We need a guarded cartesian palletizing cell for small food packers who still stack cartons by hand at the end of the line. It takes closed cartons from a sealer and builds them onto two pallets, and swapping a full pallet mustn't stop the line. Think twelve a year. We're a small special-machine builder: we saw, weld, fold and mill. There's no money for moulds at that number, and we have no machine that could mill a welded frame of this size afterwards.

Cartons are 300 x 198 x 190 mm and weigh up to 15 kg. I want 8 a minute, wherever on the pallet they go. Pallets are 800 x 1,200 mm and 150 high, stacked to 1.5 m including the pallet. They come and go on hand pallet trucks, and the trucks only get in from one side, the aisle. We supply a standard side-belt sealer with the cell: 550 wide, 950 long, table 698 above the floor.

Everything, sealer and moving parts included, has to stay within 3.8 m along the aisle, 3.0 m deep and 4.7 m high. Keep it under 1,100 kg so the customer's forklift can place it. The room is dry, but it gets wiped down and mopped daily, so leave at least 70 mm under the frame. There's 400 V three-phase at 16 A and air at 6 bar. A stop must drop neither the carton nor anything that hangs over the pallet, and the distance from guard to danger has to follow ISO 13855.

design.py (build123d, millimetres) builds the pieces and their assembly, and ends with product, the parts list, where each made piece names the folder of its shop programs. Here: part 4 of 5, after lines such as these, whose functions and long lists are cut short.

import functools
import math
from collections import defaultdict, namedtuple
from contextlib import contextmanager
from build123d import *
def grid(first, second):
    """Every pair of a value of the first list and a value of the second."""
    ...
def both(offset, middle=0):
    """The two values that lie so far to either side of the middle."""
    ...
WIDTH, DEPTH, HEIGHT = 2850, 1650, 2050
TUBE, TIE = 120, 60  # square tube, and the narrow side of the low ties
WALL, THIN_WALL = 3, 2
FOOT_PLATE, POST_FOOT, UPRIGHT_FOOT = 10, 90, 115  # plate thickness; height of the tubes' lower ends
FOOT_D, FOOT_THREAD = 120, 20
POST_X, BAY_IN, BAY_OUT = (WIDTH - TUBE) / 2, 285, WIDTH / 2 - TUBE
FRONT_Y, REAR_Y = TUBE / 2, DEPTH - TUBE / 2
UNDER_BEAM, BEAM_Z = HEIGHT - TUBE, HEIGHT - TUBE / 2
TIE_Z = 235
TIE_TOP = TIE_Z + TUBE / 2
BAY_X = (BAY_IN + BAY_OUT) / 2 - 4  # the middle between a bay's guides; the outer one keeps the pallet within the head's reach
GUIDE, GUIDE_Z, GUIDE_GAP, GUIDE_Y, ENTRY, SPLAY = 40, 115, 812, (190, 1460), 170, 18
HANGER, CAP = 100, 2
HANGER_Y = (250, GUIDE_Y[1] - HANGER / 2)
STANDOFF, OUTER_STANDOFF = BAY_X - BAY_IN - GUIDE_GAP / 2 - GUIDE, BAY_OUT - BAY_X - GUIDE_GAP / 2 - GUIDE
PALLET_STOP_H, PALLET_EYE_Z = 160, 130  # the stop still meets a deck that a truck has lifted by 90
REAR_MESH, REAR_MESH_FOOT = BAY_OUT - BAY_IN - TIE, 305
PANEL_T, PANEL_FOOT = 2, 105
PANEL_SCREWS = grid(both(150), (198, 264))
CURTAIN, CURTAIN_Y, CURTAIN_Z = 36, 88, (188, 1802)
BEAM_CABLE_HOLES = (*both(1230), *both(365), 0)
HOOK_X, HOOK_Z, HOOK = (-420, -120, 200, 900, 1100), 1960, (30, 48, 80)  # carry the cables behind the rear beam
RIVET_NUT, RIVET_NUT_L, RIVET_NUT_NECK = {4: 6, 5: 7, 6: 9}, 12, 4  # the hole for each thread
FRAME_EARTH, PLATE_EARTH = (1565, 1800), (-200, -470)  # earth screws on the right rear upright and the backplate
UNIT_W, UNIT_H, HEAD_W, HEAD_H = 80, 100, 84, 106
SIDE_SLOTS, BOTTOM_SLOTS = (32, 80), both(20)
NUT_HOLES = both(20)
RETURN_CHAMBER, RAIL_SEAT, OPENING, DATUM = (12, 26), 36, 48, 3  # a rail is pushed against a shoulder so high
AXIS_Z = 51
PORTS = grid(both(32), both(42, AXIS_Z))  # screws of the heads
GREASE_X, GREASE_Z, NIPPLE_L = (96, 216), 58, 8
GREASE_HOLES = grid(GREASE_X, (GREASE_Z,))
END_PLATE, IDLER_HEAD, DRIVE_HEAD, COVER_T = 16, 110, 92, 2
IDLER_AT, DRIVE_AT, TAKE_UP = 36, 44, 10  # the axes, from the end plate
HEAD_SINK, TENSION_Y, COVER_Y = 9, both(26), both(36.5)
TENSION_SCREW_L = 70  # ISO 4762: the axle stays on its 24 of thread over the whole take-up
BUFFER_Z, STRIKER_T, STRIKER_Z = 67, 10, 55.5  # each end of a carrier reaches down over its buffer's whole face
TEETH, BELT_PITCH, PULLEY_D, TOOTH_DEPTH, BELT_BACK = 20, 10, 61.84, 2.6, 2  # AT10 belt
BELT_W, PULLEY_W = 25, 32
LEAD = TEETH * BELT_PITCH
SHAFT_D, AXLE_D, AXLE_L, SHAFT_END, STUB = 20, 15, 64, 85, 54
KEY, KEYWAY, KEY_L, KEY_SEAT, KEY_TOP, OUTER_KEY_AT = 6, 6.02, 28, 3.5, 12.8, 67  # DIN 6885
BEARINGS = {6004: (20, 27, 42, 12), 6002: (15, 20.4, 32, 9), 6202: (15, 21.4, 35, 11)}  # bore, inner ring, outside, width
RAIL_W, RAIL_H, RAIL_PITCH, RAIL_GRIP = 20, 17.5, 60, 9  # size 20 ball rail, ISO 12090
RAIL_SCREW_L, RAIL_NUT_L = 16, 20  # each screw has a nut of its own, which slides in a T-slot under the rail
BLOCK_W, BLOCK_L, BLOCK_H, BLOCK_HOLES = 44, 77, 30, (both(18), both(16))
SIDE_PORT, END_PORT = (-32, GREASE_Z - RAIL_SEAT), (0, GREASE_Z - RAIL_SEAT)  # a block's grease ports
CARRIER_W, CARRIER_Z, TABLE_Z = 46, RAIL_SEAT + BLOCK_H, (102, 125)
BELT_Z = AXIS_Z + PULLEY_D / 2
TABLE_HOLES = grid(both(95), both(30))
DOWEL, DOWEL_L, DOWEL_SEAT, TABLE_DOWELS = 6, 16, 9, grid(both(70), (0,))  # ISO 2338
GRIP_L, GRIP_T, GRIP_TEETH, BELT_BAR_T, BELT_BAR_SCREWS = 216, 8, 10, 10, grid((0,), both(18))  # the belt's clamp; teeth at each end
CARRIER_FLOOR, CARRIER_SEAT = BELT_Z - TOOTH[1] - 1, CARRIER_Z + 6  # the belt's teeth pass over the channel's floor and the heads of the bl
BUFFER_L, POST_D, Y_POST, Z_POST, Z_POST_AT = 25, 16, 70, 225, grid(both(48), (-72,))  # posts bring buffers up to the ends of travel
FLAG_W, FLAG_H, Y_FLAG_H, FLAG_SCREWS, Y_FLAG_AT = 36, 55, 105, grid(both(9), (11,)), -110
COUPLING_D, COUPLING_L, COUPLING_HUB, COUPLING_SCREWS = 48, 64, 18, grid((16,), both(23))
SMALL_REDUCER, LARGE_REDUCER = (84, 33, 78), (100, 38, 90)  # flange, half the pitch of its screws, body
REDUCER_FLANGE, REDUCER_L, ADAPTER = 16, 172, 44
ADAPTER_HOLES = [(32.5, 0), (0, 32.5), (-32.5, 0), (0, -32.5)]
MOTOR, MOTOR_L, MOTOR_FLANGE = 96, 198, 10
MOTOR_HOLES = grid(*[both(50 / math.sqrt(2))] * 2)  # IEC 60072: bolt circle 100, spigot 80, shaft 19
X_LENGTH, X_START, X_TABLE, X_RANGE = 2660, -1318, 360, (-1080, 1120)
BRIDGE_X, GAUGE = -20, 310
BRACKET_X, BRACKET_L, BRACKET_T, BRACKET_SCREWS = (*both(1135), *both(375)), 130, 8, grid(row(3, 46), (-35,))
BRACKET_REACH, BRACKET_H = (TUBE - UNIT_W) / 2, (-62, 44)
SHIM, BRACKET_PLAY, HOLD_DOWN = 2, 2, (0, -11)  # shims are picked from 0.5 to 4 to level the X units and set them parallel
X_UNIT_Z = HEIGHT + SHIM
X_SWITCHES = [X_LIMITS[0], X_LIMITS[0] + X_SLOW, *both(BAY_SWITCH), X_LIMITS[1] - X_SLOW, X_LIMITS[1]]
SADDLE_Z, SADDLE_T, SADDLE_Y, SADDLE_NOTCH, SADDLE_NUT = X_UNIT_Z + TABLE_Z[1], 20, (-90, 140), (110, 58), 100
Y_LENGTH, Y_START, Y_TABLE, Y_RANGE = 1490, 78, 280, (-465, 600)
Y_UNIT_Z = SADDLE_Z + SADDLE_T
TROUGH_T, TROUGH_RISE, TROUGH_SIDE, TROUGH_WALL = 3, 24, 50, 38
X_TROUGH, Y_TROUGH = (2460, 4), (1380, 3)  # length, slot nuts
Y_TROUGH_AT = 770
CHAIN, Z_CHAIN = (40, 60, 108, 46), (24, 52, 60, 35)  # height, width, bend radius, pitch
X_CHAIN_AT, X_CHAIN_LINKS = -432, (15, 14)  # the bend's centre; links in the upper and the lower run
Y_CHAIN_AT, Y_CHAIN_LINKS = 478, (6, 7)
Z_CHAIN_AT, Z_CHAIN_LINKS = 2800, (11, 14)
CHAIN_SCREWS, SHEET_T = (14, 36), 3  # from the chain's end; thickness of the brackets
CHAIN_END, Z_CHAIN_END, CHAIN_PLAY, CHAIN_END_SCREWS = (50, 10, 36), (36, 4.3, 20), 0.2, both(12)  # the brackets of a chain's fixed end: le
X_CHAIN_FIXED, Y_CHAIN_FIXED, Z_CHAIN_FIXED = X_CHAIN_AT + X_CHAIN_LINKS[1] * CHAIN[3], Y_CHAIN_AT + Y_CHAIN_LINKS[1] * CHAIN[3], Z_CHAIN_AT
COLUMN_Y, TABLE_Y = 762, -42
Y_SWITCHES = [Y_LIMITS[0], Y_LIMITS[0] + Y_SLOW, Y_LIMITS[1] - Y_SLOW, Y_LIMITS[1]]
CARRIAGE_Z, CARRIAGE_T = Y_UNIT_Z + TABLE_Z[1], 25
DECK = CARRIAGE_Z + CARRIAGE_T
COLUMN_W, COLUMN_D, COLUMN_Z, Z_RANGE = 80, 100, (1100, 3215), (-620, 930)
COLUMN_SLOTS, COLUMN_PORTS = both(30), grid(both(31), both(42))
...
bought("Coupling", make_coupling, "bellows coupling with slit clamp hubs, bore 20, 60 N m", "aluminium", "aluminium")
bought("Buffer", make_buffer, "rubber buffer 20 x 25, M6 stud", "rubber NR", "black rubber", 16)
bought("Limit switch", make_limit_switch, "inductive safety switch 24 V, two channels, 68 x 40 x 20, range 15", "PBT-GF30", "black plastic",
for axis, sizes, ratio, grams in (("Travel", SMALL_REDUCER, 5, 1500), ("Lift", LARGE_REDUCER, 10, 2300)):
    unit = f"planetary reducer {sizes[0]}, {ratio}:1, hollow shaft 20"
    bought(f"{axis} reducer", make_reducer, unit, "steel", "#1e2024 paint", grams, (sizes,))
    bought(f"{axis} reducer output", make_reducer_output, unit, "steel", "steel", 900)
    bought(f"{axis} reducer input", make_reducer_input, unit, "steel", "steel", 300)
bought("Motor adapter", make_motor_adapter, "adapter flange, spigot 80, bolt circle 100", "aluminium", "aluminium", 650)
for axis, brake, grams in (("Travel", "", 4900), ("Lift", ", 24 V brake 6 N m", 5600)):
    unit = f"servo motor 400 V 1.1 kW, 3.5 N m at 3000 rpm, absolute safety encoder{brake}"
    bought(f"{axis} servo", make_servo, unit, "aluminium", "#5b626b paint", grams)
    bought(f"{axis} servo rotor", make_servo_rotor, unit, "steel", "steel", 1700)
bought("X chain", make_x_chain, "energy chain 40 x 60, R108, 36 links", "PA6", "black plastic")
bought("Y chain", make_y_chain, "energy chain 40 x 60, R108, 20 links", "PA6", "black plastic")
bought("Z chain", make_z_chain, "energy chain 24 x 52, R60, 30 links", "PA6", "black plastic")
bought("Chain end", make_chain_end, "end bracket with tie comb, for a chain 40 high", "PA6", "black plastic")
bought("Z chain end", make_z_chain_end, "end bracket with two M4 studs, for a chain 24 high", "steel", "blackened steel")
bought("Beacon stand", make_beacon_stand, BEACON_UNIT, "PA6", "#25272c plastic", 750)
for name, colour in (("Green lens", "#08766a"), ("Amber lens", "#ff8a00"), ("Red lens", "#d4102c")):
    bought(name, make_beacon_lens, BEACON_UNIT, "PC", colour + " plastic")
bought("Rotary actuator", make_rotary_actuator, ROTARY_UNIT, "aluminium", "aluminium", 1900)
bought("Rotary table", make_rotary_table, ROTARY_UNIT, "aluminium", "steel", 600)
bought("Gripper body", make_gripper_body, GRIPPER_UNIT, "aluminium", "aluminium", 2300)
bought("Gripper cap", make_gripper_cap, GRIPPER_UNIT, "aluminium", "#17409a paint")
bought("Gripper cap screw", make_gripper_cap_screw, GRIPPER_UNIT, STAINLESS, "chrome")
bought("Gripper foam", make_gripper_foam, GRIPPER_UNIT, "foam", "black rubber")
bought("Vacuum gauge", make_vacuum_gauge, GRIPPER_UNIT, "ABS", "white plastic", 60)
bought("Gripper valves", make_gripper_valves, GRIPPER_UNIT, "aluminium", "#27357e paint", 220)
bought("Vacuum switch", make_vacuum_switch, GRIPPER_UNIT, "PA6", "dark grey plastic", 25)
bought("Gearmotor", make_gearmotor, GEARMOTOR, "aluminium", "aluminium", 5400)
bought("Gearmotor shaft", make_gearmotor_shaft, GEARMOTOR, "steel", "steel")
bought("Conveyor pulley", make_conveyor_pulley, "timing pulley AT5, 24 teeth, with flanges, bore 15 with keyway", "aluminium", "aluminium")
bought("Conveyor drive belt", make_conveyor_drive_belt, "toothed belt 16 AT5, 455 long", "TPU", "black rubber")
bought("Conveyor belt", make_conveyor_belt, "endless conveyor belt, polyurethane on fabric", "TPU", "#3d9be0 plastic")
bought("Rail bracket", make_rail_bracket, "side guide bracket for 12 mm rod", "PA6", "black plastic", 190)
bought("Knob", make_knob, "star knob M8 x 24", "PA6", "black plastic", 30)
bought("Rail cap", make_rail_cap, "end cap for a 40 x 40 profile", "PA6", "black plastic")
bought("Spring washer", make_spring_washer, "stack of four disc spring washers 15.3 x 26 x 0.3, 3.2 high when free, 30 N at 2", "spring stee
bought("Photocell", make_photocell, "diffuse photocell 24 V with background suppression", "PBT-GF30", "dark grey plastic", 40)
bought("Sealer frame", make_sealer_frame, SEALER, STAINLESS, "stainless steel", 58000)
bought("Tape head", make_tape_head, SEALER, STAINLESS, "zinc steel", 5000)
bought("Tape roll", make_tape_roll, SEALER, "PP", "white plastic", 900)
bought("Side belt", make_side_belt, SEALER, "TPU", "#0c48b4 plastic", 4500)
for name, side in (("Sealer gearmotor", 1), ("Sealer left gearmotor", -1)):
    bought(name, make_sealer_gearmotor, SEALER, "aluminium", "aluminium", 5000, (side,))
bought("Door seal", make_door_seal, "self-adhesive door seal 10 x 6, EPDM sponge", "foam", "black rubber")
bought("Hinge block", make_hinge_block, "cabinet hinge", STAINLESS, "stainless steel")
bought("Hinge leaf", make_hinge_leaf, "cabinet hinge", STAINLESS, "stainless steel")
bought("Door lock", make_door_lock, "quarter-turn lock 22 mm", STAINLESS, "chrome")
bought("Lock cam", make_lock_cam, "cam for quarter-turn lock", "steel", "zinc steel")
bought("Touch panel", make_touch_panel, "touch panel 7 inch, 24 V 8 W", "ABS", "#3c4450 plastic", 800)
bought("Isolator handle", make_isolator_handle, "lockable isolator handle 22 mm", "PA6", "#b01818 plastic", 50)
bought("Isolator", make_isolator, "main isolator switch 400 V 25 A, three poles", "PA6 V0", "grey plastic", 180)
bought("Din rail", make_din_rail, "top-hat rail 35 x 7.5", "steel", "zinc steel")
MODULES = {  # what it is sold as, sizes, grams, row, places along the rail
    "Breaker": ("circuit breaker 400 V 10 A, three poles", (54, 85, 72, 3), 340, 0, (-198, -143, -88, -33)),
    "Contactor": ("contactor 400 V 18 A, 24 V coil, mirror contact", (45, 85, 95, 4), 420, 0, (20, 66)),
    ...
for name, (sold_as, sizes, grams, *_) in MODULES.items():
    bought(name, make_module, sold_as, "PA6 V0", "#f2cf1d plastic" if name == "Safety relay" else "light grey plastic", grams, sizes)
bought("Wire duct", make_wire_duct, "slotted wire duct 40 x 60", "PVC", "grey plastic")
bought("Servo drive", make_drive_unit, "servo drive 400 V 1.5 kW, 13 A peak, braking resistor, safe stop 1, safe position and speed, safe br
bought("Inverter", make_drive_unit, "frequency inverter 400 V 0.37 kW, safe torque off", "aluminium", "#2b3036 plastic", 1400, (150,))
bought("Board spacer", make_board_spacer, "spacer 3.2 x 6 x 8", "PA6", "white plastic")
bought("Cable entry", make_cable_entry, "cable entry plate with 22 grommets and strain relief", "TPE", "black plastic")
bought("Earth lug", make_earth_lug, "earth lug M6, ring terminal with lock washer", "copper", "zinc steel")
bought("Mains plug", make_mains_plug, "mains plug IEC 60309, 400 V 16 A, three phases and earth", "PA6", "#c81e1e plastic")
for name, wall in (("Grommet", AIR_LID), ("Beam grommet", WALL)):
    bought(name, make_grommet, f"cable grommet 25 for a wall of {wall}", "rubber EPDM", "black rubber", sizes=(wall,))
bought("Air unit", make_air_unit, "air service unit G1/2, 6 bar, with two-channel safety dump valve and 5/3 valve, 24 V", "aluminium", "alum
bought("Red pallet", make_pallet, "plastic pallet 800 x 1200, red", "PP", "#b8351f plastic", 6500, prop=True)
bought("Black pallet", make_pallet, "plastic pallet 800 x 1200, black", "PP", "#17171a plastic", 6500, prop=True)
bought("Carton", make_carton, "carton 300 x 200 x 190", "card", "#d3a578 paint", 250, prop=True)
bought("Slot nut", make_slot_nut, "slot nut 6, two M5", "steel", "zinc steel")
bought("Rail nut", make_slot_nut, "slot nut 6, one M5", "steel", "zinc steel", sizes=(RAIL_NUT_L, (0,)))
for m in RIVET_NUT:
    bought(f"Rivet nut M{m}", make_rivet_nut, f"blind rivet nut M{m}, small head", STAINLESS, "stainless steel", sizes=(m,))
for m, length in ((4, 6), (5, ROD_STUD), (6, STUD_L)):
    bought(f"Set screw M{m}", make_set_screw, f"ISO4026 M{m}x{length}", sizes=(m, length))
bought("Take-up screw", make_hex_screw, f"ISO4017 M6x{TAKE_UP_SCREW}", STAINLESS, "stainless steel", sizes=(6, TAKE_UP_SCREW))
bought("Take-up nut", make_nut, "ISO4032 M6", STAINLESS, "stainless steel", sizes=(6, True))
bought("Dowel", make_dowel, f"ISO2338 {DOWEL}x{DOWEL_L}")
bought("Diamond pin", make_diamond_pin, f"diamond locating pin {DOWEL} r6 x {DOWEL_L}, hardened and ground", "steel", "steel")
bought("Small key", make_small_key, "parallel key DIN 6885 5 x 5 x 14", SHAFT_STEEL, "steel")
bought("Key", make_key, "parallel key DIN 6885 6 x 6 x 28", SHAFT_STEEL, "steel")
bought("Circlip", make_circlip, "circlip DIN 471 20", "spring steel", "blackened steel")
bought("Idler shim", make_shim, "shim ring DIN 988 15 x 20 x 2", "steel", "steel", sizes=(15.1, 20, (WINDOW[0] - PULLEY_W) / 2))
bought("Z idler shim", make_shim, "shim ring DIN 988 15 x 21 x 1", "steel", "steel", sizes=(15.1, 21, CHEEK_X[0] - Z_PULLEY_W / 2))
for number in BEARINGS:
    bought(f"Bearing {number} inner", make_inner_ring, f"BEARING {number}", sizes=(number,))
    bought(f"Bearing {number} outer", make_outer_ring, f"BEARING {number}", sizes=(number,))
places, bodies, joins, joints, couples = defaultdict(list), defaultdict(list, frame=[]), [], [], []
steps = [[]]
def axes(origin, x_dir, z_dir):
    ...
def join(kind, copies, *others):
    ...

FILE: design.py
class Station:
    """A frame of reference from which copies are put onto one body."""

    def __init__(self, origin, body):
        self.origin, self.body = origin, body

    def at(self, place=Location(), body=None):
        return Station(self.origin * place, body or self.body)

    def point(self, spot=(0, 0, 0)):
        return [round(v, 3) for v in (self.origin * Pos(*spot)).position]

    def way(self, way):
        return [round(b - a, 3) for a, b in zip(self.point(), self.point(WAYS[way]))]

    def add(self, name, *spots):
        """Further copies in the last step."""
        first = len(places[name]) + 1
        places[name] += [self.origin * spot for spot in spots or [Location()]]
        names = [f"{name}-{k}" for k in range(first, len(places[name]) + 1)]
        bodies[self.body] += names
        steps[-1][-1]["put"] += names
        return names

    def put(self, name, way, travel, *spots):
        """A step of the assembly: the copies come from that way."""
        steps[-1].append({"put": [], "from": self.way(way), "travel": travel})
        return self.add(name, *spots)

    def thread(self, name, *spots):
        steps[-1].append({"put": [], "in_place": "threaded"})
        return self.add(name, *spots)

    def screws(self, kind, m, length, way, level, spots, reach=2):
        """reach: how far the tips travel before they meet the level of the heads."""
        name = f"{kind} screw M{m}x{length}"
        make, standard = {"Cap": (make_cap_screw, "ISO4762"), "Button": (make_button_screw, "ISO7380")}[kind]
        bought(name, make, f"{standard} M{m}x{length}", STAINLESS, "stainless steel", sizes=(m, length))
        return self.put(name, way, length + reach, *on_face(way, level, spots))

    def nuts(self, m, way, level, spots, travel=15):
        """Nylon-insert nuts, but for the plain ones of the feet."""
        bought(f"Nut M{m}", make_nut, f"{'ISO4032' if m == FOOT_THREAD else 'ISO10511'} M{m}", STAINLESS, "stainless steel", sizes=(m,))
        return self.put(f"Nut M{m}", way, travel, *on_face(way, level, spots))

    def slot_nuts(self, along, travel, slots):
        """slots: the way that each slot opens, and the middle of its nut on the profile's face."""
        return self.put("Slot nut", along, travel, *[axes(at, WAYS[along], WAYS[way]) for way, at in slots])

    def dowels(self, level, spots, holder):
        """Pressed into the top face of that copy. The last is a diamond pin, its lands square to the line from the middle."""
        *plain, last = spots
        for spot in plain:
            join("press", self.put("Dowel", "+Z", 20, Pos(*spot, level - DOWEL_SEAT)), holder)
        join("press", self.put("Diamond pin", "+Z", 20, axes((*last, level - DOWEL_SEAT), (*last, 0), (0, 0, 1))), holder)

    def bearing(self, number, way, level, spot, inner, outer):
        """A ball bearing whose outer face lies at that level; inner and outer name the bodies of its rings."""
        width = BEARINGS[number][3]
        place = on_face(way, level, [spot])[0] * Pos(0, 0, -width)
        return self.at(body=inner).put(f"Bearing {number} inner", way, 70, place), self.at(body=outer).add(f"Bearing {number} outer", place)

    def hinge(self, name, on, way="+Z", **words):
        joints.append({"name": name, "type": "hinge", "on": on, "moves": self.body, "at": self.point(), "axis": self.way(way), **words})

    @contextmanager
    def aside(self, name, way, travel, **words):
        """What is put inside is built aside, and then goes in as one."""
        steps.append([])
        yield
        inside = steps.pop()
        steps[-1] += [{"group": name, "steps": inside}, {"put": ["@" + name], **(words or {"from": self.way(way), "travel": travel})}]


def by_path(*moves):
    """The last step goes round corners: its straight moves, from its place outward."""
    steps[-1][-1] = {"put": steps[-1][-1]["put"], "path": [list(move) for move in moves]}


HALF_TURN, QUARTER_TURN = Rot(0, 0, 180), Rot(0, 0, 90)
SIDES = ((-1, "left"), (1, "right"))
cell = Station(Location(), "frame")


def facing(side):
    """Turns what looks toward +x to that side."""
    return Location() if side > 0 else HALF_TURN


def set_rivet_nuts(name):
    """Into every hole that the copies of a piece have for one."""
    holes = [f for f in PIECES[name][0]().features if f.kind == "nut"]
    for k, place in enumerate(places[name], 1):
        for way, (m, d) in grid(WAYS, RIVET_NUT.items()):
            if spots := [Plane(f.at, z_dir=WAYS[way]).location for f in holes if (f.way, f.d) == (way, d)]:
                join("crimp", Station(place, "frame").put(f"Rivet nut M{m}", way, RIVET_NUT_L + 2, *spots), f"{name}-{k}")


def portal(row_name, y):
    """A long beam with its two posts and two uprights; TIG welded."""
    rear = row_name == "Rear"
    beam = cell.put("Long beam", "+Z", 200, Pos(0, y, BEAM_Z) * Rot(0, 0, 180 * rear))
    posts, uprights = {}, {}
    for side, hand in SIDES:
        posts[side] = cell.put(f"{row_name} {hand} post", toward("X", side), 200, Pos(side * POST_X, y))
        uprights[side] = cell.put(f"{row_name} {hand} upright", "-Y", 200, Pos(side * (BAY_IN + TIE / 2 if rear else BAY_IN - TUBE / 2), y))
        join("weld", posts[side] + uprights[side], *beam)
    middle = cell.put("Middle tie" if rear else "Front tie", "-Y", 200, Pos(0, y - TIE / 2, TIE_Z))
    join("weld", middle, *uprights[-1], *uprights[1])
    return beam, posts, uprights, middle


def pallet_guide(name, tie_copy, x, out):
    """x: the tie's face; out: the way from the pallet to the tie. Gives the guide and its rear hanger."""
    part, long = ("Outer standoff", OUTER_STANDOFF) if x * out > 0 else ("Hanger standoff", STANDOFF)
    middle, kink = x - out * (long + GUIDE / 2), Rot(0, 90 - out * 90, 0)
    with cell.aside(name, toward("X", -out), 150):
        guide = cell.put("Pallet guide", "+Z", 60, Pos(middle, GUIDE_Y[0], GUIDE_Z) * kink)
        entry_at = Pos(middle, GUIDE_Y[0], GUIDE_Z) * kink * Rot(0, 0, SPLAY)
        splay = cell.put("Guide entry", "-Y", 60, entry_at)
        join("weld", splay, *guide, *cell.put("Guide cap", "-Y", 30, entry_at * axes((0, -ENTRY, 0), (1, 0, 0), (0, -1, 0))))
        for y in HANGER_Y:
            hanger = cell.put("Hanger", "+Z", 60, Pos(middle, y))
            standoff = cell.put(part, toward("X", out), 60, Pos(x - out * long / 2, y + (HANGER - GUIDE) / 2 - 5, TIE_Z))
            join("weld", hanger, *guide, *standoff, *cell.put("Hanger cap", "+Z", 30, Pos(middle, y, TIE_TOP - CAP)))
            join("weld", standoff, *tie_copy)
    return guide + hanger


def fit_photocell(eye, screw):
    eye.put("Photocell", "+X", 8)
    eye.screws("Cap", 5, screw, "+X", 9, grid(NUT_HOLES, (0,)))


def build_frame():
    front_beam, front_posts, front_uprights, _ = portal("Front", FRONT_Y)
    beams, outer, inner = {}, {}, {}
    for side, hand in SIDES:
        beams[side] = cell.put(f"{hand.capitalize()} beam", "+Y", 200, Pos(side * POST_X, DEPTH / 2, BEAM_Z))
        outer[side] = cell.put("Side tie", "+Y", 200, Pos(side * (BAY_OUT + TIE / 2), DEPTH / 2, TIE_Z) * QUARTER_TURN)
        inner[side] = cell.put("Side tie", "+Y", 200, Pos(side * (BAY_IN - TIE / 2), DEPTH / 2, TIE_Z) * QUARTER_TURN)
        join("weld", beams[side] + outer[side], *front_posts[side])
        join("weld", inner[side], *front_uprights[side])
    with cell.aside("rear portal", "+Y", 200):
        rear_beam, rear_posts, rear_uprights, middle = portal("Rear", REAR_Y)
        ties = {side: cell.put("Rear tie", "-Y", 200, Pos(side * (BAY_OUT - REAR_MESH / 2), REAR_Y - TIE / 2, TIE_Z)) for side, _ in SIDES}
    stands = []
    for side, hand in SIDES:
        join("weld", beams[side] + outer[side] + ties[side], *rear_posts[side])
        join("weld", ties[side], *rear_uprights[side])
        join("weld", inner[side], *middle)
        x, y = CABINET_AT[0] + side * CABINET_BEARERS[1], CABINET_AT[1] + (CABINET[1] - TUBE) / 2
        bearer = cell.put("Cabinet bearer", "+Y", 200, Pos(x, CABINET_AT[1], TIE_Z))
        leg = cell.put("Cabinet leg", "+Y", 200, Pos(x, y))
        join("weld", bearer, *ties[-1], *leg)
        stands += [(front_posts[side], "Foot plate", side * POST_X, FRONT_Y, POST_FOOT), (rear_posts[side], "Foot plate", side * POST_X, REAR_Y, POST_FOOT),
                   (front_uprights[side], "Foot plate", side * (BAY_IN - TUBE / 2), FRONT_Y, UPRIGHT_FOOT),
                   (rear_uprights[side], "Narrow foot plate", side * (BAY_IN + TIE / 2), REAR_Y, POST_FOOT), (leg, "Narrow foot plate", x, y, POST_FOOT)]
        guides = pallet_guide(f"{hand} outer guide", outer[side], side * BAY_OUT, side) + pallet_guide(f"{hand} inner guide", inner[side], side * BAY_IN, -side)
        back = cell.at(Pos(side * BAY_X, GUIDE_Y[1] + GUIDE / 2, PALLET_STOP_Z))
        stop = back.put("Pallet stop", "-Z", 180)
        join("weld", stop, *guides)
        for end, _ in SIDES:
            join("weld", back.put("Pallet stop cap", toward("X", end), 10, axes((end * (GUIDE_GAP / 2 + GUIDE), 0, 0), (0, 1, 0), (end, 0, 0))), *stop)
    for k, (tube_copy, plate, x, y, z) in enumerate(stands, 1):
        with cell.aside(f"foot plate {k}", "-Z", 40):
            plate_copy = cell.put(plate, "-Z", 30, Pos(x, y, z))
            join("weld", cell.nuts(FOOT_THREAD, "+Z", z, [(x, y)], 25), *plate_copy)  # lengthens the plate's thread
        join("weld", plate_copy, *tube_copy)
    join("weld", cell.put("Cable hook", "+Y", 30, *[Pos(x, DEPTH, HOOK_Z) for x in HOOK_X]), *rear_beam)
    for y in LEG_Y:
        bearer = cell.put("Conveyor bearer", "+Z", 100, Pos(0, y, TIE_TOP))
        spots = [Pos(side * (SIDE_X[1] - LEG[0] / 2), y) * facing(side) for side, _ in SIDES]
        legs = cell.put("Conveyor leg", "+Z", 100, *spots)
        join("weld", bearer, *inner[-1], *inner[1], *legs)
        for leg, cap in zip(legs, cell.put("Leg cap", "+Z", 30, *[spot * Pos(0, 0, LEG_TOP) for spot in spots])):
            join("weld", [cap], leg)
    for name in [name for name in places if "folder" in PIECES[name][1]]:
        set_rivet_nuts(name)
    for x in both(BAY_X):
        fit_photocell(cell.at(axes((x, GUIDE_Y[1] + GUIDE, PALLET_EYE_Z + LENS_AT), (0, 1, 0), (0, 0, -1))), 20)
    join("weld", cell.put("Front panel", "-Y", 100), *front_beam, *front_uprights[-1], *front_uprights[1])  # stitched from behind
    cell.screws("Button", 4, 10, "-Y", -PANEL_T, PANEL_SCREWS)
    for beam in places["Long beam"]:
        cell.at(beam).put("Beam grommet", "-Z", 20, *on_face("-Z", WALL - TUBE / 2, grid(BEAM_CABLE_HOLES, (CURTAIN_Y - FRONT_Y,))))
    earth(cell.at(Pos(BAY_IN)), FRAME_EARTH, 100)
    for k, (_, _, x, y, z) in enumerate(stands, 1):
        with cell.aside(f"foot {k}", "-Z", 80):
            cell.put("Foot", "-Z", 80, Pos(x, y))
            cell.add("Foot pad", Pos(x, y))
            cell.nuts(FOOT_THREAD, "+Z", z - FOOT_PLATE - 18, [(x, y)], 90)


def drive_line(shaft_at, name, on, seats, shaft_name, pulley_name, spacer_name, housing, width, pulley_way):
    """A keyed pulley and its shaft in two bearings; shaft_at has its z along the shaft; seats: the copies that hold the bearings."""
    pulley_copy = shaft_at.put(pulley_name, pulley_way, 140)
    with shaft_at.aside(name + " shaft", "+Z", 200):
        shaft_copy = shaft_at.put(shaft_name, "+Z", 20)
        shaft_at.put("Key", "+X", 10)
    for side, holder in zip((-1, 1), seats):
        way = toward("Z", side)
        shaft_at.put(spacer_name, way, 90, *on_face(way, side * width / 2, [(0, 0)]))
        join("press", shaft_at.bearing(6004, way, side * housing / 2, (0, 0), shaft_at.body, on)[1], holder)
        join("snap", shaft_at.put("Circlip", way, 60, *on_face(way, side * housing / 2, [(0, 0)])), *shaft_copy)
    return pulley_copy[0]


def idler(wheel_at, on, wheel_name, axle_name, shim_name, number, width):
    """A wheel on two bearings on a standing axle."""
    wheel, fixed = wheel_at.put(wheel_name, "+Z", 20), wheel_at.at(body=on)
    fixed.put(axle_name, "+Z", 90)
    for side in (-1, 1):
        join("press", wheel_at.bearing(number, toward("Z", side), side * width / 2, (0, 0), on, wheel_at.body)[1], *wheel)
        fixed.put(shim_name, toward("Z", side), 30, *on_face(toward("Z", side), side * width / 2, [(0, 0)]))
    return wheel[0]


def shaft_axes(at, side):
    return axes(at, (-side, 0, 0), (0, side, 0))


def fit_buffer(face, name=None, length=0):
    """On the +z side of a tapped hole; a post of that name and length goes between, on a stud."""
    if name:
        face.put("Set screw M6", "+Z", STUD_L, Pos(0, 0, STUD_L / 2))
        face.put(name, "+Z", 20, Pos(0, 0, length / 2))
    face.put("Buffer", "+Z", 20, Pos(0, 0, length))


def fit_rail(seat_at, axis, length, reach):
    """A rail along x on the middle of its seat. Its nuts are slid in from the profile's end and set to its holes."""
    holes = grid(rail_holes(length), (0,))
    seat_at.put("Rail nut", "-X", length + 40, *on_face("+Z", 0, holes))
    seat_at.put(f"{axis} rail", "+Z", 100)
    seat_at.screws("Cap", 5, RAIL_SCREW_L, "+Z", RAIL_GRIP, holes, reach)

def linear_unit(unit, name, axis, moves, centre, side, driven, slots):
    """One belt-driven unit; side: where along y its axis has the motor."""
    length, table_l, fixed, line = {"X": X_LENGTH, "Y": Y_LENGTH}[axis], {"X": X_TABLE, "Y": Y_TABLE}[axis], unit.body, axis.lower() + " shaft"
    slide = unit.at(Pos(centre), moves)
    unit.put(f"{axis} profile", "+Z", 120)
    unit.slot_nuts("-X", length + 40, slots)
    fit_rail(unit.at(Pos(length / 2, 0, RAIL_SEAT)), axis, length, 60)
    near, far = (slide.at(Pos(x, 0, RAIL_SEAT)) for x in block_places(table_l))
    with slide.aside(f"{name} far block", "-X", length):
        far.put("Ball block", "+Z", 20)
        far.put(f"{axis} grease pipe", "-X", 20, axes((SIDE_PORT[0] + GREASE_X[1] - GREASE_X[0] - 2 * block_places(table_l)[1], *END_PORT), (1, 0, 0), (0, -side, 0)))
    with slide.aside(f"{name} near block", "-X", length):
        near.put("Ball block", "+Z", 20)
        near.put("Grease nipple", toward("Y", -side), 20, *on_face(toward("Y", -side), -side * (BLOCK_W / 2 - 1), [SIDE_PORT]))
    slide.put(f"{axis} carrier", "+Z", 60)
    slide.screws("Cap", 5, 12, "+Z", CARRIER_SEAT, block_screws(table_l))
    slide.put("Belt grip", "+Z", 40, Pos(0, 0, BELT_Z))
    slide.screws("Cap", 5, 10, "+Z", BELT_Z - 5.5, [(0, 0)], 30)
    ends = {"idler": unit.at(HALF_TURN), "drive": unit.at(Pos(length))}
    for end_name, end in ends.items():
        with end.aside(f"{name} {end_name} plate", "+X", 100):
            end.put("End plate", "+X", 30)
            fit_buffer(end.at(*on_face("-X", 0, [(0, BUFFER_Z)])), *(("Y buffer post", Y_POST) if (axis, end_name) == ("Y", "drive") else ()))
    head = ends["drive"].at(Pos(END_PLATE))
    with head.aside(f"{name} drive head", "+X", 60):
        seats = head.put("Drive head", "+X", 30) * 2
        pulley_copy = drive_line(head.at(shaft_axes((DRIVE_AT, 0, AXIS_Z), side), line), name, fixed, seats, "Drive shaft" if driven else "Follower shaft", "Drive pulley", "Pulley spacer", HEAD_W, PULLEY_W, toward("X", -side))
    head.screws("Cap", 6, 110, "+X", DRIVE_HEAD - HEAD_SINK, PORTS)
    tail = ends["idler"].at(Pos(END_PLATE))
    wheel_at = tail.at(shaft_axes((IDLER_AT, 0, AXIS_Z), -side), f"{name} idler")
    with tail.aside(f"{name} idler head", "+X", 60):
        tail.put("Idler head", "+X", 30)
        with tail.aside(f"{name} idler", "-X", 90):
            wheel = idler(wheel_at, fixed, "Idler pulley", "Idler axle", "Idler shim", 6002, PULLEY_W)
        tail.screws("Cap", 6, TENSION_SCREW_L, "+X", IDLER_HEAD - HEAD_SINK, grid(TENSION_Y, (AXIS_Z,)))
    tail.screws("Cap", 6, 130, "+X", IDLER_HEAD - HEAD_SINK, PORTS)
    belt = unit.thread(f"{axis} belt")[0]
    slide.put("Belt bar", "+Z", 40, Pos(0, 0, BELT_Z))
    slide.screws("Cap", 5, 20, "+Z", BELT_Z + BELT_BACK + BELT_BAR_T, BELT_BAR_SCREWS)
    table_copy = slide.put(f"{axis} table", "+Z", 60)[0]
    slide.screws("Cap", 5, 25, "+Z", TABLE_Z[1] - 8, table_screws(table_l))
    slide.dowels(TABLE_Z[1], TABLE_DOWELS, table_copy)
    for end, long in ((head, DRIVE_HEAD), (tail, IDLER_HEAD)):
        end.put("Head cover", "+X", 20, Pos(long))
        end.screws("Button", 4, 8, "+X", long + COVER_T, grid(COVER_Y, (AXIS_Z,)))
    unit.screws("Button", 10, 10, toward("Y", -side), -side * UNIT_W / 2, GREASE_HOLES)
    wheel_at.hinge(f"{name} idler", fixed)
    couples.append({"follows": f"{name} idler", "drive": line, "between": [wheel, pulley_copy], "belt": belt})
    if driven:
        head.at(shaft_axes((DRIVE_AT, 0, AXIS_Z), side), line).hinge(line, fixed)
        couples.append({"follows": line, "drive": axis.lower(), "ratio": side * 360 / LEAD, "between": [pulley_copy, table_copy], "belt": belt})


def servo_drive(shaft_at, axis, on, kind, sizes, housing, ratio):
    """Reducer and servo on the +z end of a pulley shaft."""
    face, rotor = shaft_at.at(Pos(0, 0, housing / 2), on), f"{axis} rotor"
    shaft_at.put("Key", "+X", 10, Pos(0, 0, OUTER_KEY_AT + (housing - HEAD_W) / 2))
    face.put(f"{kind} reducer", "+Z", 80)
    slow, fast = face.at(body=shaft_at.body).add(f"{kind} reducer output"), face.at(body=rotor).add(f"{kind} reducer input")
    face.screws("Cap", 6, 25, "+Z", REDUCER_FLANGE, grid(both(sizes[1]), both(sizes[1])), REDUCER_L)
    face.put("Motor adapter", "+Z", 80)
    face.screws("Cap", 5, 25, "+Z", REDUCER_L - ADAPTER + 15, ADAPTER_HOLES, 60)
    motor = face.at(Pos(0, 0, REDUCER_L))
    by = motor.put(f"{kind} servo", "+Z", 80) + motor.at(body=rotor).add(f"{kind} servo rotor")
    motor.screws("Cap", 6, 20, "+Z", MOTOR_FLANGE, MOTOR_HOLES, MOTOR_L + 60)
    motor.at(body=rotor).hinge(rotor, on)
    couples.append({"follows": rotor, "drive": shaft_at.body, "ratio": ratio, "between": fast + slow, "unit": True})
    return by


@contextmanager
def link_shaft(middle, name, distance, shafts):
    """Ties the drive shafts of two units together: it goes onto the first, the second is pushed into it, and the couplings are drawn shut."""
    couplings = [middle.at(Pos(0, 0, side * (distance / 2 - SHAFT_END))) for side, _ in SIDES]
    first, link_copy, second = couplings[0].put("Coupling", "+Z", 80), middle.put(name, "+Z", 80), couplings[1].put("Coupling", "+Z", 80)
    yield
    for coupling, copy, shaft_copy in zip(couplings, (first, second), shafts):
        join("clamp", copy, *link_copy, shaft_copy)
        coupling.screws("Cap", 6, 20, "+Y", 8, COUPLING_SCREWS, 40)


def fit_trough(unit, name, sizes, fixed_end, middle, side, slot):
    rest, floor = unit.at(Pos(middle, side * UNIT_W / 2, slot) * facing(side)), both(TROUGH_T / 2, TROUGH_RISE)
    with rest.aside(name.lower(), "+Y", 40):
        rest.put(name, "+Y", 40)
        rest.put("Chain end", "+Z", 45, *on_face("+Z", floor[1], chain_ends(*fixed_end)))
        rest.screws("Button", 5, 12, "-Z", floor[0], chain_end_screws(*fixed_end))
    rest.screws("Button", 5, 10, "+Y", TROUGH_T, [(x + a, 0) for x in trough_nuts(*sizes) for a in NUT_HOLES])


def fit_switch(switch):
    switch.put("Limit switch", "+Z", 20)
    switch.screws("Cap", 5, 12, "+Z", 5, grid(NUT_HOLES, (0,)), 20)


def fit_switches(unit, spots, side, slot):
    for x in spots:
        fit_switch(unit.at(axes((x, side * UNIT_W / 2, SIDE_SLOTS[slot]), (-side, 0, 0), (0, side, 0))))


def fit_flag(at, name):
    at.put(name, "-Z", 20)
    at.screws("Button", 5, 12, "-Z", -SHEET_T, FLAG_SCREWS, Y_FLAG_H)


def side_slots(side, slot, spots):
    return [(toward("Y", side), (x, side * UNIT_W / 2, SIDE_SLOTS[slot])) for x in spots]


def build_x_axis():
    brackets, switches, pulley_x = [x - X_START for x in BRACKET_X], [x - X_START for x in X_SWITCHES], X_START + X_LENGTH + END_PLATE + DRIVE_AT
    front, rear = cell.at(Pos(X_START, FRONT_Y, X_UNIT_Z)), cell.at(Pos(X_START, REAR_Y, X_UNIT_Z))
    seats = [cell.at(Pos(x, y + inward * TUBE / 2, X_UNIT_Z) * facing(inward)) for y, inward in ((FRONT_Y, 1), (REAR_Y, -1)) for x in BRACKET_X]
    for bracket in seats:
        bracket.put("Level shim", "+Z", 20)
    with cell.aside("front unit", "+Z", 200):
        linear_unit(front, "front", "X", "bridge", BRIDGE_X - X_START, 1, False, side_slots(1, 0, brackets))
    slots = side_slots(-1, 0, brackets) + side_slots(1, 0, [x - X_START for x in trough_nuts(*X_TROUGH)]) + side_slots(1, 1, switches)
    with link_shaft(cell.at(shaft_axes((pulley_x, DEPTH / 2, X_UNIT_Z + AXIS_Z), 1), "x shaft"), "X link shaft", REAR_Y - FRONT_Y, ("Follower shaft-1", "Drive shaft-1")):
        with cell.aside("rear unit", "+Y", 200):
            linear_unit(rear, "rear", "X", "bridge", BRIDGE_X - X_START, 1, True, slots)
    for bracket in seats:
        bracket.put("Side shim", "+Y", 40)
        bracket.put("Unit bracket", "+Y", 40)
        bracket.screws("Cap", 5, 20, "+Y", 13 - BRACKET_REACH, grid(NUT_HOLES, SIDE_SLOTS[:1]), 40)
        bracket.screws("Cap", 6, 60, "+Z", BRACKET_H[1], [HOLD_DOWN])
        bracket.screws("Button", 6, 20, "+Y", BRACKET_T, BRACKET_SLOTS)
    fit_trough(rear, "X trough", X_TROUGH, X_FIXED_END, -X_START, 1, SIDE_SLOTS[0])
    fit_switches(rear, switches, 1, 1)
    return servo_drive(cell.at(shaft_axes((pulley_x, REAR_Y, X_UNIT_Z + AXIS_Z), 1), "x shaft"), "x", "frame", "Travel", SMALL_REDUCER, HEAD_W, 5)


def build_bridge():
    bridge, pulley_at = cell.at(Pos(BRIDGE_X), "bridge"), (Y_LENGTH + END_PLATE + DRIVE_AT, 0, AXIS_Z)
    saddles = [bridge.at(Pos(0, y, SADDLE_Z) * facing(inward)) for y, inward in ((FRONT_Y, 1), (REAR_Y, -1))]
    nuts = [("-Z", (y - Y_START, v, 0)) for y in (FRONT_Y + SADDLE_NUT, REAR_Y - SADDLE_NUT) for v in BOTTOM_SLOTS]
    left, right = (bridge.at(Pos(x, Y_START, Y_UNIT_Z) * QUARTER_TURN) for x in both(GAUGE / 2))
    shaft_at, centre, switches = right.at(shaft_axes(pulley_at, -1), "y shaft"), COLUMN_Y + TABLE_Y - Y_START, [y - Y_START for y in Y_SWITCHES]
    hung = [*[Y_TROUGH_AT - Y_START + y for y in trough_nuts(*Y_TROUGH)], X_BRACKET_AT[1] - Y_START]
    saddles[0].put("Saddle", "+Z", 40)
    with bridge.aside("rear saddle", "+Z", 80):
        saddles[1].put("Saddle", "+Z", 40)
        fit_flag(bridge.at(Pos(0, REAR_Y + UNIT_W / 2, SADDLE_Z)), "Switch flag")
    for saddle in saddles:
        saddle.screws("Cap", 6, 25, "+Z", SADDLE_T - 7, TABLE_HOLES)
    with bridge.aside("bridge", "+Z", 200):
        linear_unit(left, "left", "Y", "carriage", centre, -1, False, nuts + side_slots(-1, 0, switches))
        fit_switches(left, switches, -1, 0)
        with link_shaft(shaft_at.at(Pos(0, 0, -GAUGE / 2)), "Y link shaft", GAUGE, ("Follower shaft-2", "Drive shaft-2")):
            with bridge.aside("right unit", "+X", 200):
                linear_unit(right, "right", "Y", "carriage", centre, -1, True, nuts + side_slots(-1, 1, hung))
        fit_trough(right, "Y trough", Y_TROUGH, Y_FIXED_END, Y_TROUGH_AT - Y_START, -1, SIDE_SLOTS[1])
        by = servo_drive(shaft_at, "y", "bridge", "Travel", SMALL_REDUCER, HEAD_W, 5)
    for saddle in saddles:
        saddle.screws("Cap", 5, 20, "-Z", 7, saddle_screws(), 40)
    return by


def build_column(column, carriage):
    low, high = COLUMN_Z
    column.put("Column", "+Z", 100)
    column.slot_nuts("+Z", high - low + 40, [("+X", (COLUMN_W / 2, COLUMN_SLOTS[1], z)) for z in STRAP_Z])
    for side, _ in SIDES:
        way = toward("X", side)
        fit_rail(column.at(axes((side * COLUMN_W / 2, 0, (low + high) / 2), (0, 0, -1), WAYS[way])), "Z", high - low, 10)
        for z, up in ((CARRIAGE_Z - GUIDE_BLOCK, -1), (DECK + GUIDE_BLOCK, 1)):
            place = axes((side * COLUMN_W / 2, 0, z), (0, 0, -up), WAYS[way])
            carriage.put("Ball block", "+Z", high - low, place)
            carriage.at(place).put("Grease nipple", "-X", 20, *on_face("-X", -BLOCK_L / 2, [END_PORT]))
    with column.aside("duct", "+Y", 80):
        duct = column.put("Duct", "-X", 60)
        join("weld", column.put("Duct strap", "-Y", 20, *[Pos(0, 0, z) for z in STRAP_Z]), *duct)  # spot welded
        for out, y in zip((-1, 1), DUCT_Y):
            end = column.at(axes((Z_CHAIN_X, y - out * DUCT_T, Z_CHAIN_FIXED), (0, 0, 1), (0, out, 0)))
            end.put("Z chain end", "-Z", 12)
            by_path((0, -out * 12, 0), (40, 0, 0))
            end.nuts(4, "+Z", DUCT_T, grid(CHAIN_END_SCREWS, (0,)))
    column.screws("Button", 5, 10, "+X", COLUMN_W / 2 + STRAP_T, [(COLUMN_SLOTS[1], z + a) for z in STRAP_Z for a in NUT_HOLES])
    top = column.at(Pos(0, 0, high))
    top.put("Top plate", "+Z", 30)
    top.screws("Cap", 6, 25, "+Z", CAP_T - 7, COLUMN_PORTS)
    top.put("Belt anchor", "+Z", 30, Pos(0, 0, CAP_T))
    top.put("Set screw M6", "+Z", ANCHOR_H[1] + 2, *on_face("+Z", CAP_T + STUD_L, sum(JACK_ROWS, [])))
    top.screws("Cap", 6, ANCHOR_SCREW_L, "+Z", CAP_T + ANCHOR_H[0] - 7, ANCHOR_SCREWS)


def build_z_drive(carriage):
    shaft_at = carriage.at(axes((0, Z_AXIS_Y, Z_AXIS_Z), (0, -1, 0), (-1, 0, 0)), "z shaft")
    wheels = []
    with carriage.aside("z housing", "+Z", 60):
        seats = carriage.put("Right cheek", "+X", 30)
        for name, z in zip(("lower z idler", "upper z idler"), Z_IDLER_Z):
            wheel_at = carriage.at(axes((0, Z_IDLER_Y, z), (0, -1, 0), (-1, 0, 0)), name)
            with carriage.aside(name, "-X", 30):
                wheels.append(idler(wheel_at, "carriage", "Z idler", "Z idler axle", "Z idler shim", 6202, Z_PULLEY_W))
            wheel_at.hinge(name, "carriage")
            couples.append({"follows": name, "drive": "z", "ratio": -360 / (math.pi * Z_IDLER_D), "between": [wheels[-1], "Z belt-1"], "friction": True})
        seats += carriage.put("Left cheek", "-X", 30)
        for side, _ in SIDES:
            carriage.screws("Cap", 6, 16, toward("X", side), side * (CHEEK_X[1] - 7), grid((Z_IDLER_Y,), Z_IDLER_Z))
        pulley_copy = drive_line(shaft_at, "z", "carriage", seats, "Z shaft", "Z pulley", "Z pulley spacer", 2 * CHEEK_X[1], Z_PULLEY_W, "+X")
        carriage.put("Buffer", "+Z", 20, *[Pos(x, Z_BUFFER_Y, CHEEK_TOP) for x in both(CHEEK_MID)])
    carriage.screws("Cap", 6, 30, "-Z", CARRIAGE_Z + 7, grid(both(CHEEK_MID), CHEEK_SCREWS))
    shaft_at.hinge("z shaft", "carriage")
    couples.append({"follows": "z shaft", "drive": "z", "ratio": 360 / LEAD, "between": [pulley_copy, "Z belt-1"], "belt": "Z belt loop-1"})
    return shaft_at


def build_carriage():
    carriage = cell.at(Pos(BRIDGE_X, COLUMN_Y), "carriage")
    column, deck = carriage.at(body="column"), carriage.at(Pos(0, 0, DECK))
    brackets = [carriage.at(axes((side * GUIDE_X, 0, z), (side, 0, 0), (0, 0, up))) for side, _ in SIDES for z, up in ((DECK, 1), (CARRIAGE_Z, -1))]
    with carriage.aside("carriage", "+Z", 1500):
        carriage.put("Carriage plate", "+Z", 30, Pos(0, 0, CARRIAGE_Z))
        for bracket in brackets:
            bracket.put("Guide bracket", "+Z", 30)
        fit_flag(carriage.at(Pos((UNIT_W - GAUGE) / 2, Y_FLAG_AT, CARRIAGE_Z) * Rot(0, 0, -90)), "Y switch flag")
        for z in Z_SWITCHES:
            fit_switch(carriage.at(axes((GUIDE_X, Z_SWITCH_AT[0], z), (0, 0, 1), (-1, 0, 0))))
        carriage.screws("Cap", 8, 80, "+Z", DECK + GUIDE_FOOT[1], guide_bolts())
        carriage.nuts(8, "-Z", CARRIAGE_Z - GUIDE_FOOT[1], guide_bolts())
        shaft_at = build_z_drive(carriage)
        with carriage.aside("column", "+Z", 1500):
            build_column(column, carriage)
        for bracket in brackets:
            bracket.screws("Cap", 5, 16, "+X", GUIDE_T - 4, guide_screws())
        for spot in on_face("-Z", CARRIAGE_Z, Z_POST_AT):
            fit_buffer(carriage.at(spot), "Z buffer post", Z_POST)
        foot = column.at(Pos(0, 0, ROTARY_Z))
        with foot.aside("column foot", "-Z", 30):  # the belt's end is laid under the shoe before the shoe is screwed in
            foot.put("Column foot", "-Z", 30)
            foot.put("Belt shoe", "+Z", 40)
            foot.screws("Cap", 5, 25, "+X", CHANNEL_W / 2 + 15, SHOE_SCREWS)
        foot.screws("Cap", 6, 50, "-Z", 7, COLUMN_PORTS, 9)
        column.thread("Z belt")
        carriage.add("Z belt loop")
        anchor = column.at(Pos(0, 0, ANCHOR_Z + ANCHOR_H[1] / 2))
        for end, name, y, screw, spots in ((foot, "Foot clamp", Z_BELT_Y - BELT_BACK, 20, FOOT_CLAMP_SCREWS), (anchor, "Belt clamp", Z_BELT_Y, 25, CLAMP_SCREWS)):
            end.put(name, "-Y", 40, Pos(0, y))
            end.screws("Cap", 5, screw, "-Y", Z_BELT_Y - BELT_BACK - CLAMP[1], spots)
        carriage.put("Nose cover", "-Y", 120)
        carriage.screws("Button", 4, 8, "-Y", CHEEK_Y[0] - NOSE_T, grid(both(CHEEK_MID), (Z_AXIS_Z,)))
    deck.screws("Cap", 6, 30, "+Z", -7, carriage_screws())
    by = servo_drive(shaft_at, "z", "carriage", "Lift", LARGE_REDUCER, 2 * CHEEK_X[1], 10)
    beacon = deck.at(Pos(*BEACON_AT))
    beacon.put("Beacon stand", "+Z", 30)
    for k, colour in enumerate(("Green", "Amber", "Red")):
        beacon.add(f"{colour} lens", Pos(0, 0, BEACON_POLE + 72 + k * BEACON_STAGE))
    beacon.screws("Cap", 5, 16, "+Z", 5, BEACON_SCREWS)
    return by


def build_head():
    wrist = cell.at(Pos(BRIDGE_X, COLUMN_Y, ROTARY_Z), "column")
    head = wrist.at(Rot(0, 0, HEAD_TURN), "head")
    by = wrist.put("Rotary actuator", "-Z", 40) + head.add("Rotary table")
    wrist.screws("Cap", 6, 50, "-Z", 12 - ROTARY[2], ROTARY_SCREWS, 60)
    plate = head.at(Pos(0, 0, TOOL_Z - ROTARY_Z))
    with plate.aside("tool plate", "-Z", 30):
        plate.dowels(0, TOOL_PIN, *plate.put("Tool plate", "-Z", 30))
    plate.screws("Cap", 6, 16, "-Z", 7 - TOOL_PLATE[2], TOOL_HOLES, 40)
    gripper, (w, length, h) = plate.at(Pos(0, 0, -TOOL_PLATE[2])), GRIPPER
    gripper.put("Gripper body", "-Z", 60)
    for end in (gripper, gripper.at(HALF_TURN)):
        end.add("Gripper cap")
        end.add("Gripper cap screw", *on_face("-Y", 4 - length / 2, grid(both(w / 2 - 8), (-12, -h + 8))))
    for name in ("Gripper foam", "Vacuum gauge", "Gripper valves", "Vacuum switch"):
        gripper.add(name)
    for side, _ in SIDES:
        plate.screws("Cap", 5, 16, "+Z", -6, [spot for spot in GRIPPER_SCREWS if spot[1] * side > 0])
        by_path((0, 0, 40), [200 * v for v in plate.way(toward("Y", side))])
    head.hinge("turn", "column", range=list(TURN_RANGE))
    return by


def fit_chain(station, name, place, sizes, links):
    at = station.at(place)
    at.put(name, "+Z" if sizes is CHAIN else "-X", 45 if sizes is CHAIN else 700)
    seat_z, spots = sizes[2] - sizes[0] / 2, [(links[0] * sizes[3] - x, 0) for x in CHAIN_SCREWS]
    at.screws("Button", 5, 16, "+Z", seat_z + 3, spots)
    at.nuts(5, "-Z", seat_z - SHEET_T, spots, 12)


def build_chains():
    bridge, carriage = cell.at(body="bridge"), cell.at(body="carriage")
    bracket = bridge.at(Pos(*X_BRACKET_AT))
    bracket.put("X chain bracket", "+X", 20)
    bracket.screws("Button", 5, 10, "+X", SHEET_T, grid(NUT_HOLES, (0,)))
    fit_chain(bridge, "X chain", Pos(*X_CHAIN_CENTRE), CHAIN, X_CHAIN_LINKS)
    deck = carriage.at(Pos(BRIDGE_X, COLUMN_Y, DECK))
    deck.put("Y chain bracket", "+Z", 30)
    deck.screws("Cap", 5, 12, "+Z", SHEET_T, Y_CHAIN_FOOT)
    fit_chain(carriage, "Y chain", Pos(*Y_CHAIN_CENTRE) * QUARTER_TURN, CHAIN, Y_CHAIN_LINKS)
    by_path((0, 0, -12), (200, 0, 0))
    bracket = deck.at(Pos(Z_BRACKET_X, sum(DUCT_Y) / 2))
    bracket.put("Z chain bracket", "+Z", 30)
    bracket.screws("Cap", 5, 12, "+Z", SHEET_T, Z_CHAIN_FOOT)
    fit_chain(carriage, "Z chain", axes(Z_CHAIN_CENTRE, (0, 0, -1), (1, 0, 0)), Z_CHAIN, Z_CHAIN_LINKS)


def build_conveyor():
    inner, outer = SIDE_X
    level, plate_nuts = cell.at(Pos(0, 0, ROLLER_Z)), (ROLLER_Y[0] + ROLLER_NUT, ROLLER_Y[1] - ROLLER_NUT)
    rollers = {name: cell.at(axes((0, y, ROLLER_Z), (0, 0, 1), (-1, 0, 0)), name) for name, y in zip(("drive roller", "idler roller"), ROLLER_Y)}
    gear = cell.at(axes((0, GEAR_Y, GEAR_Z), (0, 0, 1), (-1, 0, 0)), "gearmotor shaft")
    with cell.aside("conveyor", "+Z", 500):
        level.put("Slider bed", "+Z", 50)
        for side, hand in SIDES:
            with level.aside(f"{hand} conveyor side", toward("X", side), 30):
                level.put("Conveyor side", "+Z", 60, Pos(side * (inner + outer) / 2))
                level.slot_nuts("-Y", SIDE_Y[1] - SIDE_Y[0] + 40, [*[(toward("X", side), (side * outer, y, 0)) for y in (*plate_nuts, STOP_NUT, *LEG_Y, TAKE_UP_Y)], *[(toward("X", -side), (side * inner, y, 0)) for y in BED_NUTS]])
            level.screws("Button", 5, 10, toward("X", -side), side * (inner - BED_T), [(y + a, 0) for y in BED_NUTS for a in NUT_HOLES])
        drive, idle = rollers["drive roller"].put("Drive roller", "+X", 80), rollers["idler roller"].put("Idler roller", "+X", 80)
        belt = cell.put("Conveyor belt", "+X", 400)
        for (name, roller_at), y, inward in zip(rollers.items(), ROLLER_Y, (1, -1)):
            for side, _ in SIDES:
                way = toward("X", side)
                if side > 0:
                    level.at(body=name).put("Spring washer", way, 40, *on_face(way, SHOULDERS[0], [(y, 0)]))
                level.bearing(6002, way, side * (outer + BEARINGS[6002][3]), (y, 0), name, "frame")
                if name == "drive roller" and side < 0:
                    plate = level.at(Pos(-outer, y) * HALF_TURN)
                    plate.put("Drive plate", "+X", 60)
                else:
                    level.put("Roller plate", way, 30, axes((side * outer, y, 0), (side, 0, 0), (0, 0, side * inward)))
                level.screws("Cap", 5, 12, way, side * (outer + 5), grid(both(20, y + inward * ROLLER_NUT), (0,)))
            roller_at.hinge(name, "frame")
        for side, hand in SIDES:
            take_up, screw = level.at(axes((side * outer, TAKE_UP_Y, 0), (side, 0, 0), (0, 0, side))), [(ROLLER_PLATE_T / 2, TAKE_UP_Z)]
            with take_up.aside(f"{hand} take-up", "+X", 30):
                take_up.put("Take up block", "+X", 20)
                take_up.put("Take-up nut", "+Y", 20, *on_face("+Y", TAKE_UP_L / 2, screw))
                take_up.put("Take-up screw", "+Y", TAKE_UP_SCREW, *on_face("+Y", ROLLER_Y[1] - ROLLER_PLATE_L - TAKE_UP_Y - 4, screw))
            take_up.screws("Cap", 5, 12, "+X", 5, grid(NUT_HOLES, (0,)))
        motor = cell.at(Pos(-outer, GEAR_Y, GEAR_Z))
        by = motor.put("Gearmotor", "+X", 60) + motor.at(body="gearmotor shaft").add("Gearmotor shaft")
        plate.screws("Cap", 6, 12, "+X", 5, gear_screws())
        wheels = []
        for shaft_at in (rollers["drive roller"], gear):
            shaft_at.put("Small key", "+X", 10, Pos(0, 0, -DRIVE_BELT_X))
            wheels += shaft_at.put("Conveyor pulley", "+Z", 30, Pos(0, 0, -DRIVE_BELT_X))
            shaft_at.put("Set screw M4", "+X", 20, *on_face("+X", SMALL_KEY_TOP + 6, [(0, -DRIVE_BELT_X)]))
        drive_belt = cell.thread("Conveyor drive belt", Pos(DRIVE_BELT_X))  # it goes on together with the second pulley
        plate.put("Drive cover", "+X", 60, Pos(ROLLER_PLATE_T))
        plate.screws("Cap", 5, 16, "+X", ROLLER_PLATE_T + 6, [from_roller(*spot) for spot in COVER_SCREWS])
    gear.hinge("conveyor", "frame")
    couples.append({"follows": "drive roller", "drive": "conveyor", "between": wheels, "belt": drive_belt[0]})
    couples.append({"follows": "idler roller", "drive": "drive roller", "between": idle + drive, "belt": belt[0]})
    for side, _ in SIDES:
        way = toward("X", side)
        for y in LEG_Y:
            leg = cell.at(Pos(side * outer, y) * facing(side))
            leg.put("Leg plate", "+X", 30)
            leg.screws("Button", 6, 16, "+X", LEG_PLATE_T, LEG_SCREWS)
            leg.put("Rail bracket", "+X", 30, Pos(LEG_PLATE_T))
            leg.screws("Cap", 5, 20, "+X", LEG_PLATE_T + 9, grid(NUT_HOLES, (ROLLER_Z,)))
        rail_at = cell.at(axes((side * RAIL_X, 0, SIDE_RAIL_Z), (side, 0, 0), (0, 0, side)))
        with cell.aside(f"side rail {side + 2}", toward("X", -side), 90):
            side_rail, nuts = rail_at.put("Side rail", "-X", 20), [*[y + NUT_HOLES[1] for y in LEG_Y], *[PHOTOCELL_Y] * (side < 0)]
            rail_at.slot_nuts("-Y", SIDE_RAIL_Y[1] - SIDE_RAIL_Y[0] + 40, [("+X", (SIDE_RAIL, y, 0)) for y in nuts])
            rail_at.put("Set screw M5", "+X", 20, *on_face("+X", SIDE_RAIL + ROD_STUD - 7, grid(LEG_Y, (0,))))
            cell.put("Rail rod", way, 20, *on_face(way, 0, grid(LEG_Y, (SIDE_RAIL_Z,))))
            join("press", rail_at.put("Rail cap", "-Y", 20, Pos(0, SIDE_RAIL_Y[0])), *side_rail)
            rail_at.put("Rail lead in", "+Y", 20, Pos(0, SIDE_RAIL_Y[1]))
            rail_at.screws("Cap", 6, 30, "+Y", SIDE_RAIL_Y[1] + LEAD_IN_GRIP, SIDE_RAIL_PORTS, LEAD_IN)
            if side < 0:
                fit_photocell(cell.at(Pos(-RAIL_X - SIDE_RAIL, PHOTOCELL_Y, SIDE_RAIL_Z) * HALF_TURN), 16)
        cell.put("Knob", "+Z", 30, *[Pos(side * KNOB_X, y, SIDE_RAIL_Z + ROD_D / 2) for y in LEG_Y])
        cell.put("Stop plate", way, 20, Pos(outer if side > 0 else -outer - STOP_T))
        cell.screws("Button", 5, 12, way, side * (outer + STOP_T), grid(both(20, STOP_NUT), (ROLLER_Z,)))
    cell.put("Stop bar", "+Z", 100, *on_face("+X", 0, [(STOP_Y, STOP_Z)]))
    for side, _ in SIDES:
        cell.screws("Button", 6, 16, toward("X", side), side * (outer + STOP_T), [(STOP_Y, STOP_Z)])
    return by

def build_sealer():
    cell.put("Sealer frame", "+Y", 300)
    cell.add("Tape head")
    cell.add("Tape roll", *on_face("-X", -44, [TAPE_AT]))
    for name, x in zip(("Sealer left gearmotor", "Sealer gearmotor"), both(SIDE_BELT_X)):
        cell.add("Side belt", Pos(x))
        cell.add(name, Pos(x))
    for side, _ in SIDES:
        cell.put("Stay", "+Y", 1000, Pos(side * (BAY_IN - STAY[0] / 2)))
        cell.screws("Button", 6, 20, toward("X", -side), side * (BAY_IN - STAY[0]), grid((STAY_Y,), STAY_SCREWS), 100)
        cell.screws("Button", 6, 20, toward("X", side), side * BAY_IN, grid((MAST_Y,), STAY_SCREWS))


def button(at, name, collar, sheet, behind="Contact block"):
    """z = 0 is the face of the sheet."""
    if collar:
        at.put(collar, "+Z", 10)
    at.put(name, "+Z", 50, Pos(0, 0, 2 if collar else 0))
    at.put(behind, "-Z", 20, Pos(0, 0, -sheet))


def earth(wall, spot, travel=30):
    """A lug under a screw of its own, on a face that looks toward -x; its barrel points to +y."""
    wall.put("Earth lug", "-X", travel, axes((0, *spot), (0, 0, 1), (-1, 0, 0)))
    wall.screws("Button", 6, 12, "-X", -1.5, [spot], travel)


def earth_stud(sheet, spot, *way_out):
    """A lug, barrel down, on a screw through a sheet whose outer face is x = 0."""
    sheet.screws("Button", 6, 12, "-X", 0, [spot])
    sheet.put("Earth lug", "+X", 20, axes((CABINET_T, *spot), (0, -1, 0), (1, 0, 0)))
    by_path((20, 0, 0), *way_out)
    sheet.nuts(6, "+X", CABINET_T + 1.5, [spot])
    by_path((20, 0, 0), *way_out)


def build_backplate(back):
    back.put("Backplate", "-X", 20)
    rails = back.put("Din rail", "-X", 20, *[Pos(0, 0, z) for z in DIN_Z])
    back.screws("Cap", 5, 8, "-X", -1, grid(DIN_SCREWS, DIN_Z))
    for name, (*_, line, spots) in MODULES.items():
        join("snap", back.put(name, "-X", 30, *[Pos(0, y, DIN_Z[line]) for y in spots]), rails[line])
    back.put("Wire duct", "-X", 80, *[Pos(0, 0, z) for z in WIRE_DUCT_Z])
    back.screws("Button", 5, 8, "-X", -2, grid(DIN_SCREWS, WIRE_DUCT_Z))
    back.put("Servo drive", "-X", 30, *[Pos(0, y, DRIVE_Z) for y in SERVO_DRIVES])
    back.add("Inverter", Pos(0, INVERTER_AT, DRIVE_Z))
    back.screws("Button", 5, 8, "-X", -3, drive_screws())
    earth(back, PLATE_EARTH)
    back.put("Board spacer", "-X", 20, *on_face("-X", 0, board_screws()))
    back.put("Brake board", "-X", 20, axes((-BOARD_GAP, *BOARD_AT), (0, -1, 0), (-1, 0, 0)))
    back.screws("Cap", 3, 16, "-X", -BOARD_GAP - BOARD[2], board_screws())


BACKPLATE_X = CABINET[0] / 2 - CABINET_T - BACKPLATE_GAP - BACKPLATE[2]


def build_cabinet():
    box, face, end = cell.at(Pos(*CABINET_AT, TIE_TOP + CABINET_MID)), -CABINET[0] / 2, CABINET_MID - CABINET_PLATE
    with box.aside("cabinet", "+Y", 800):
        shell = box.put("Cabinet shell", "+Z", 20)
        for up, name, z in ((-1, "Cabinet floor", -CABINET_MID), (1, "Cabinet roof", end)):
            sill = box.put("Door sill", "-X", 20, Pos(face, 0, up * (end - SILL / 2)))
            plate = box.put(name, toward("Z", up), 20, Pos(0, 0, z))
            join("weld", sill + plate, *shell)
            join("weld", sill, *plate)
        for up in (-1, 1):
            entry_at = box.at(axes((*ENTRY_AT, up * CABINET_MID), (1, 0, 0), (0, 0, up)))
            entry_at.put("Cable entry", "+Z", 20)
            entry_at.screws("Cap", 5, 16, "+Z", 6, ENTRY_SCREWS)
            entry_at.nuts(5, "-Z", -CABINET_PLATE, ENTRY_SCREWS)
        set_rivet_nuts("Cabinet shell")
        earth_stud(box.at(Pos(face)), SHELL_EARTH, (0, 200, 0), (-250, 0, 0))
        join("glue", box.put("Door seal", "-X", 20, Pos(face, DOOR_Y)), *shell)
    box.screws("Button", 6, 12, "+Z", -end, grid(CABINET_BEARERS, CABINET_SCREWS))
    inside = box.at(Pos(0, DOOR_Y))
    inside.put("Backplate spacer", "-X", 400, *on_face("-X", CABINET[0] / 2 - CABINET_T, BACKPLATE_SCREWS))
    with inside.aside("backplate", "-X", 400):
        build_backplate(inside.at(Pos(BACKPLATE_X)))
    inside.screws("Button", 6, 30, "+X", CABINET[0] / 2, BACKPLATE_SCREWS)
    inside.nuts(6, "-X", BACKPLATE_X, BACKPLATE_SCREWS)
    button(box.at(axes(point("Y", CABINET[1] / 2, ISOLATOR_AT), (-1, 0, 0), (0, 1, 0))), "Isolator handle", None, CABINET_T, "Isolator")
    by_path((0, -150, 0), (-400, 0, 0))
    door = box.at(Pos(face - DOOR_GAP - DOOR[2], DOOR_Y))
    on_door = [door.at(axes((0, *spot), (0, 1, 0), (-1, 0, 0))) for spot in (DOOR_STOP_AT, *LOCK_AT)]
    with box.aside("door", "-X", 120, path=[[0, -20, 0], [-120, 0, 0]]):
        door.put("Door", "-X", 20)
        door.put("Touch panel", "-X", 60, Pos(0, *PANEL_AT))
        door.nuts(4, "+X", CABINET_T, panel_studs())
        button(on_door[0], "Stop button", "Stop collar", CABINET_T)
        earth_stud(door, DOOR_EARTH)
        for lock in on_door[1:]:
            button(lock, "Door lock", None, CABINET_T, "Lock cam")
        for z in HINGE_Z:
            hinge = box.at(Pos(face, HINGE_Y, z))
            hinge.put("Hinge leaf", "-X", 40)
            hinge.add("Hinge block")
            hinge.screws("Button", 5, 12, "-X", -DOOR_GAP - DOOR[2] - 4, grid((44,), HINGE_SCREWS))
            hinge.nuts(5, "+X", CABINET_T - DOOR_GAP - DOOR[2], grid((44,), HINGE_SCREWS))
    box.screws("Button", 5, 16, "-X", face - 4, [(HINGE_Y - 24, z + a) for z in HINGE_Z for a in HINGE_SCREWS])
    join("rests", cell.put("Mains plug", "+Z", 100, axes((*PLUG_AT, ROOF_Z + PLUG_L), (1, 0, 0), (0, 0, -1))), "Cabinet roof-1")


def build_air_box():
    box, (deep, _, h) = cell.at(Pos(*AIR_BOX_AT)), AIR_BOX
    with box.aside("air box", "+X", 60):
        shell = box.put("Air box", "+X", 20)
        for up, z in ((-1, -h / 2), (1, h / 2 - AIR_LID)):
            join("weld", box.put("Air box end", toward("Z", up), 20, Pos(0, 0, z)), *shell)
            box.put("Grommet", toward("Z", up), 20, *on_face(toward("Z", up), up * (h / 2 - AIR_LID), AIR_HOLES))
        box.put("Air unit", "+X", 220, Pos(AIR_LID, *AIR_UNIT_AT))
        box.screws("Button", 4, 12, "-X", 0, AIR_UNIT_SCREWS)
        box.nuts(4, "+X", AIR_LID + 3, AIR_UNIT_SCREWS)
        set_rivet_nuts("Air box")
    box.screws("Button", 6, 12, "+X", AIR_LID, air_box_screws())
    box.put("Air box lid", "+X", 20, Pos(deep))
    box.screws("Button", 4, 10, "+X", deep + AIR_LID, AIR_LID_SCREWS)
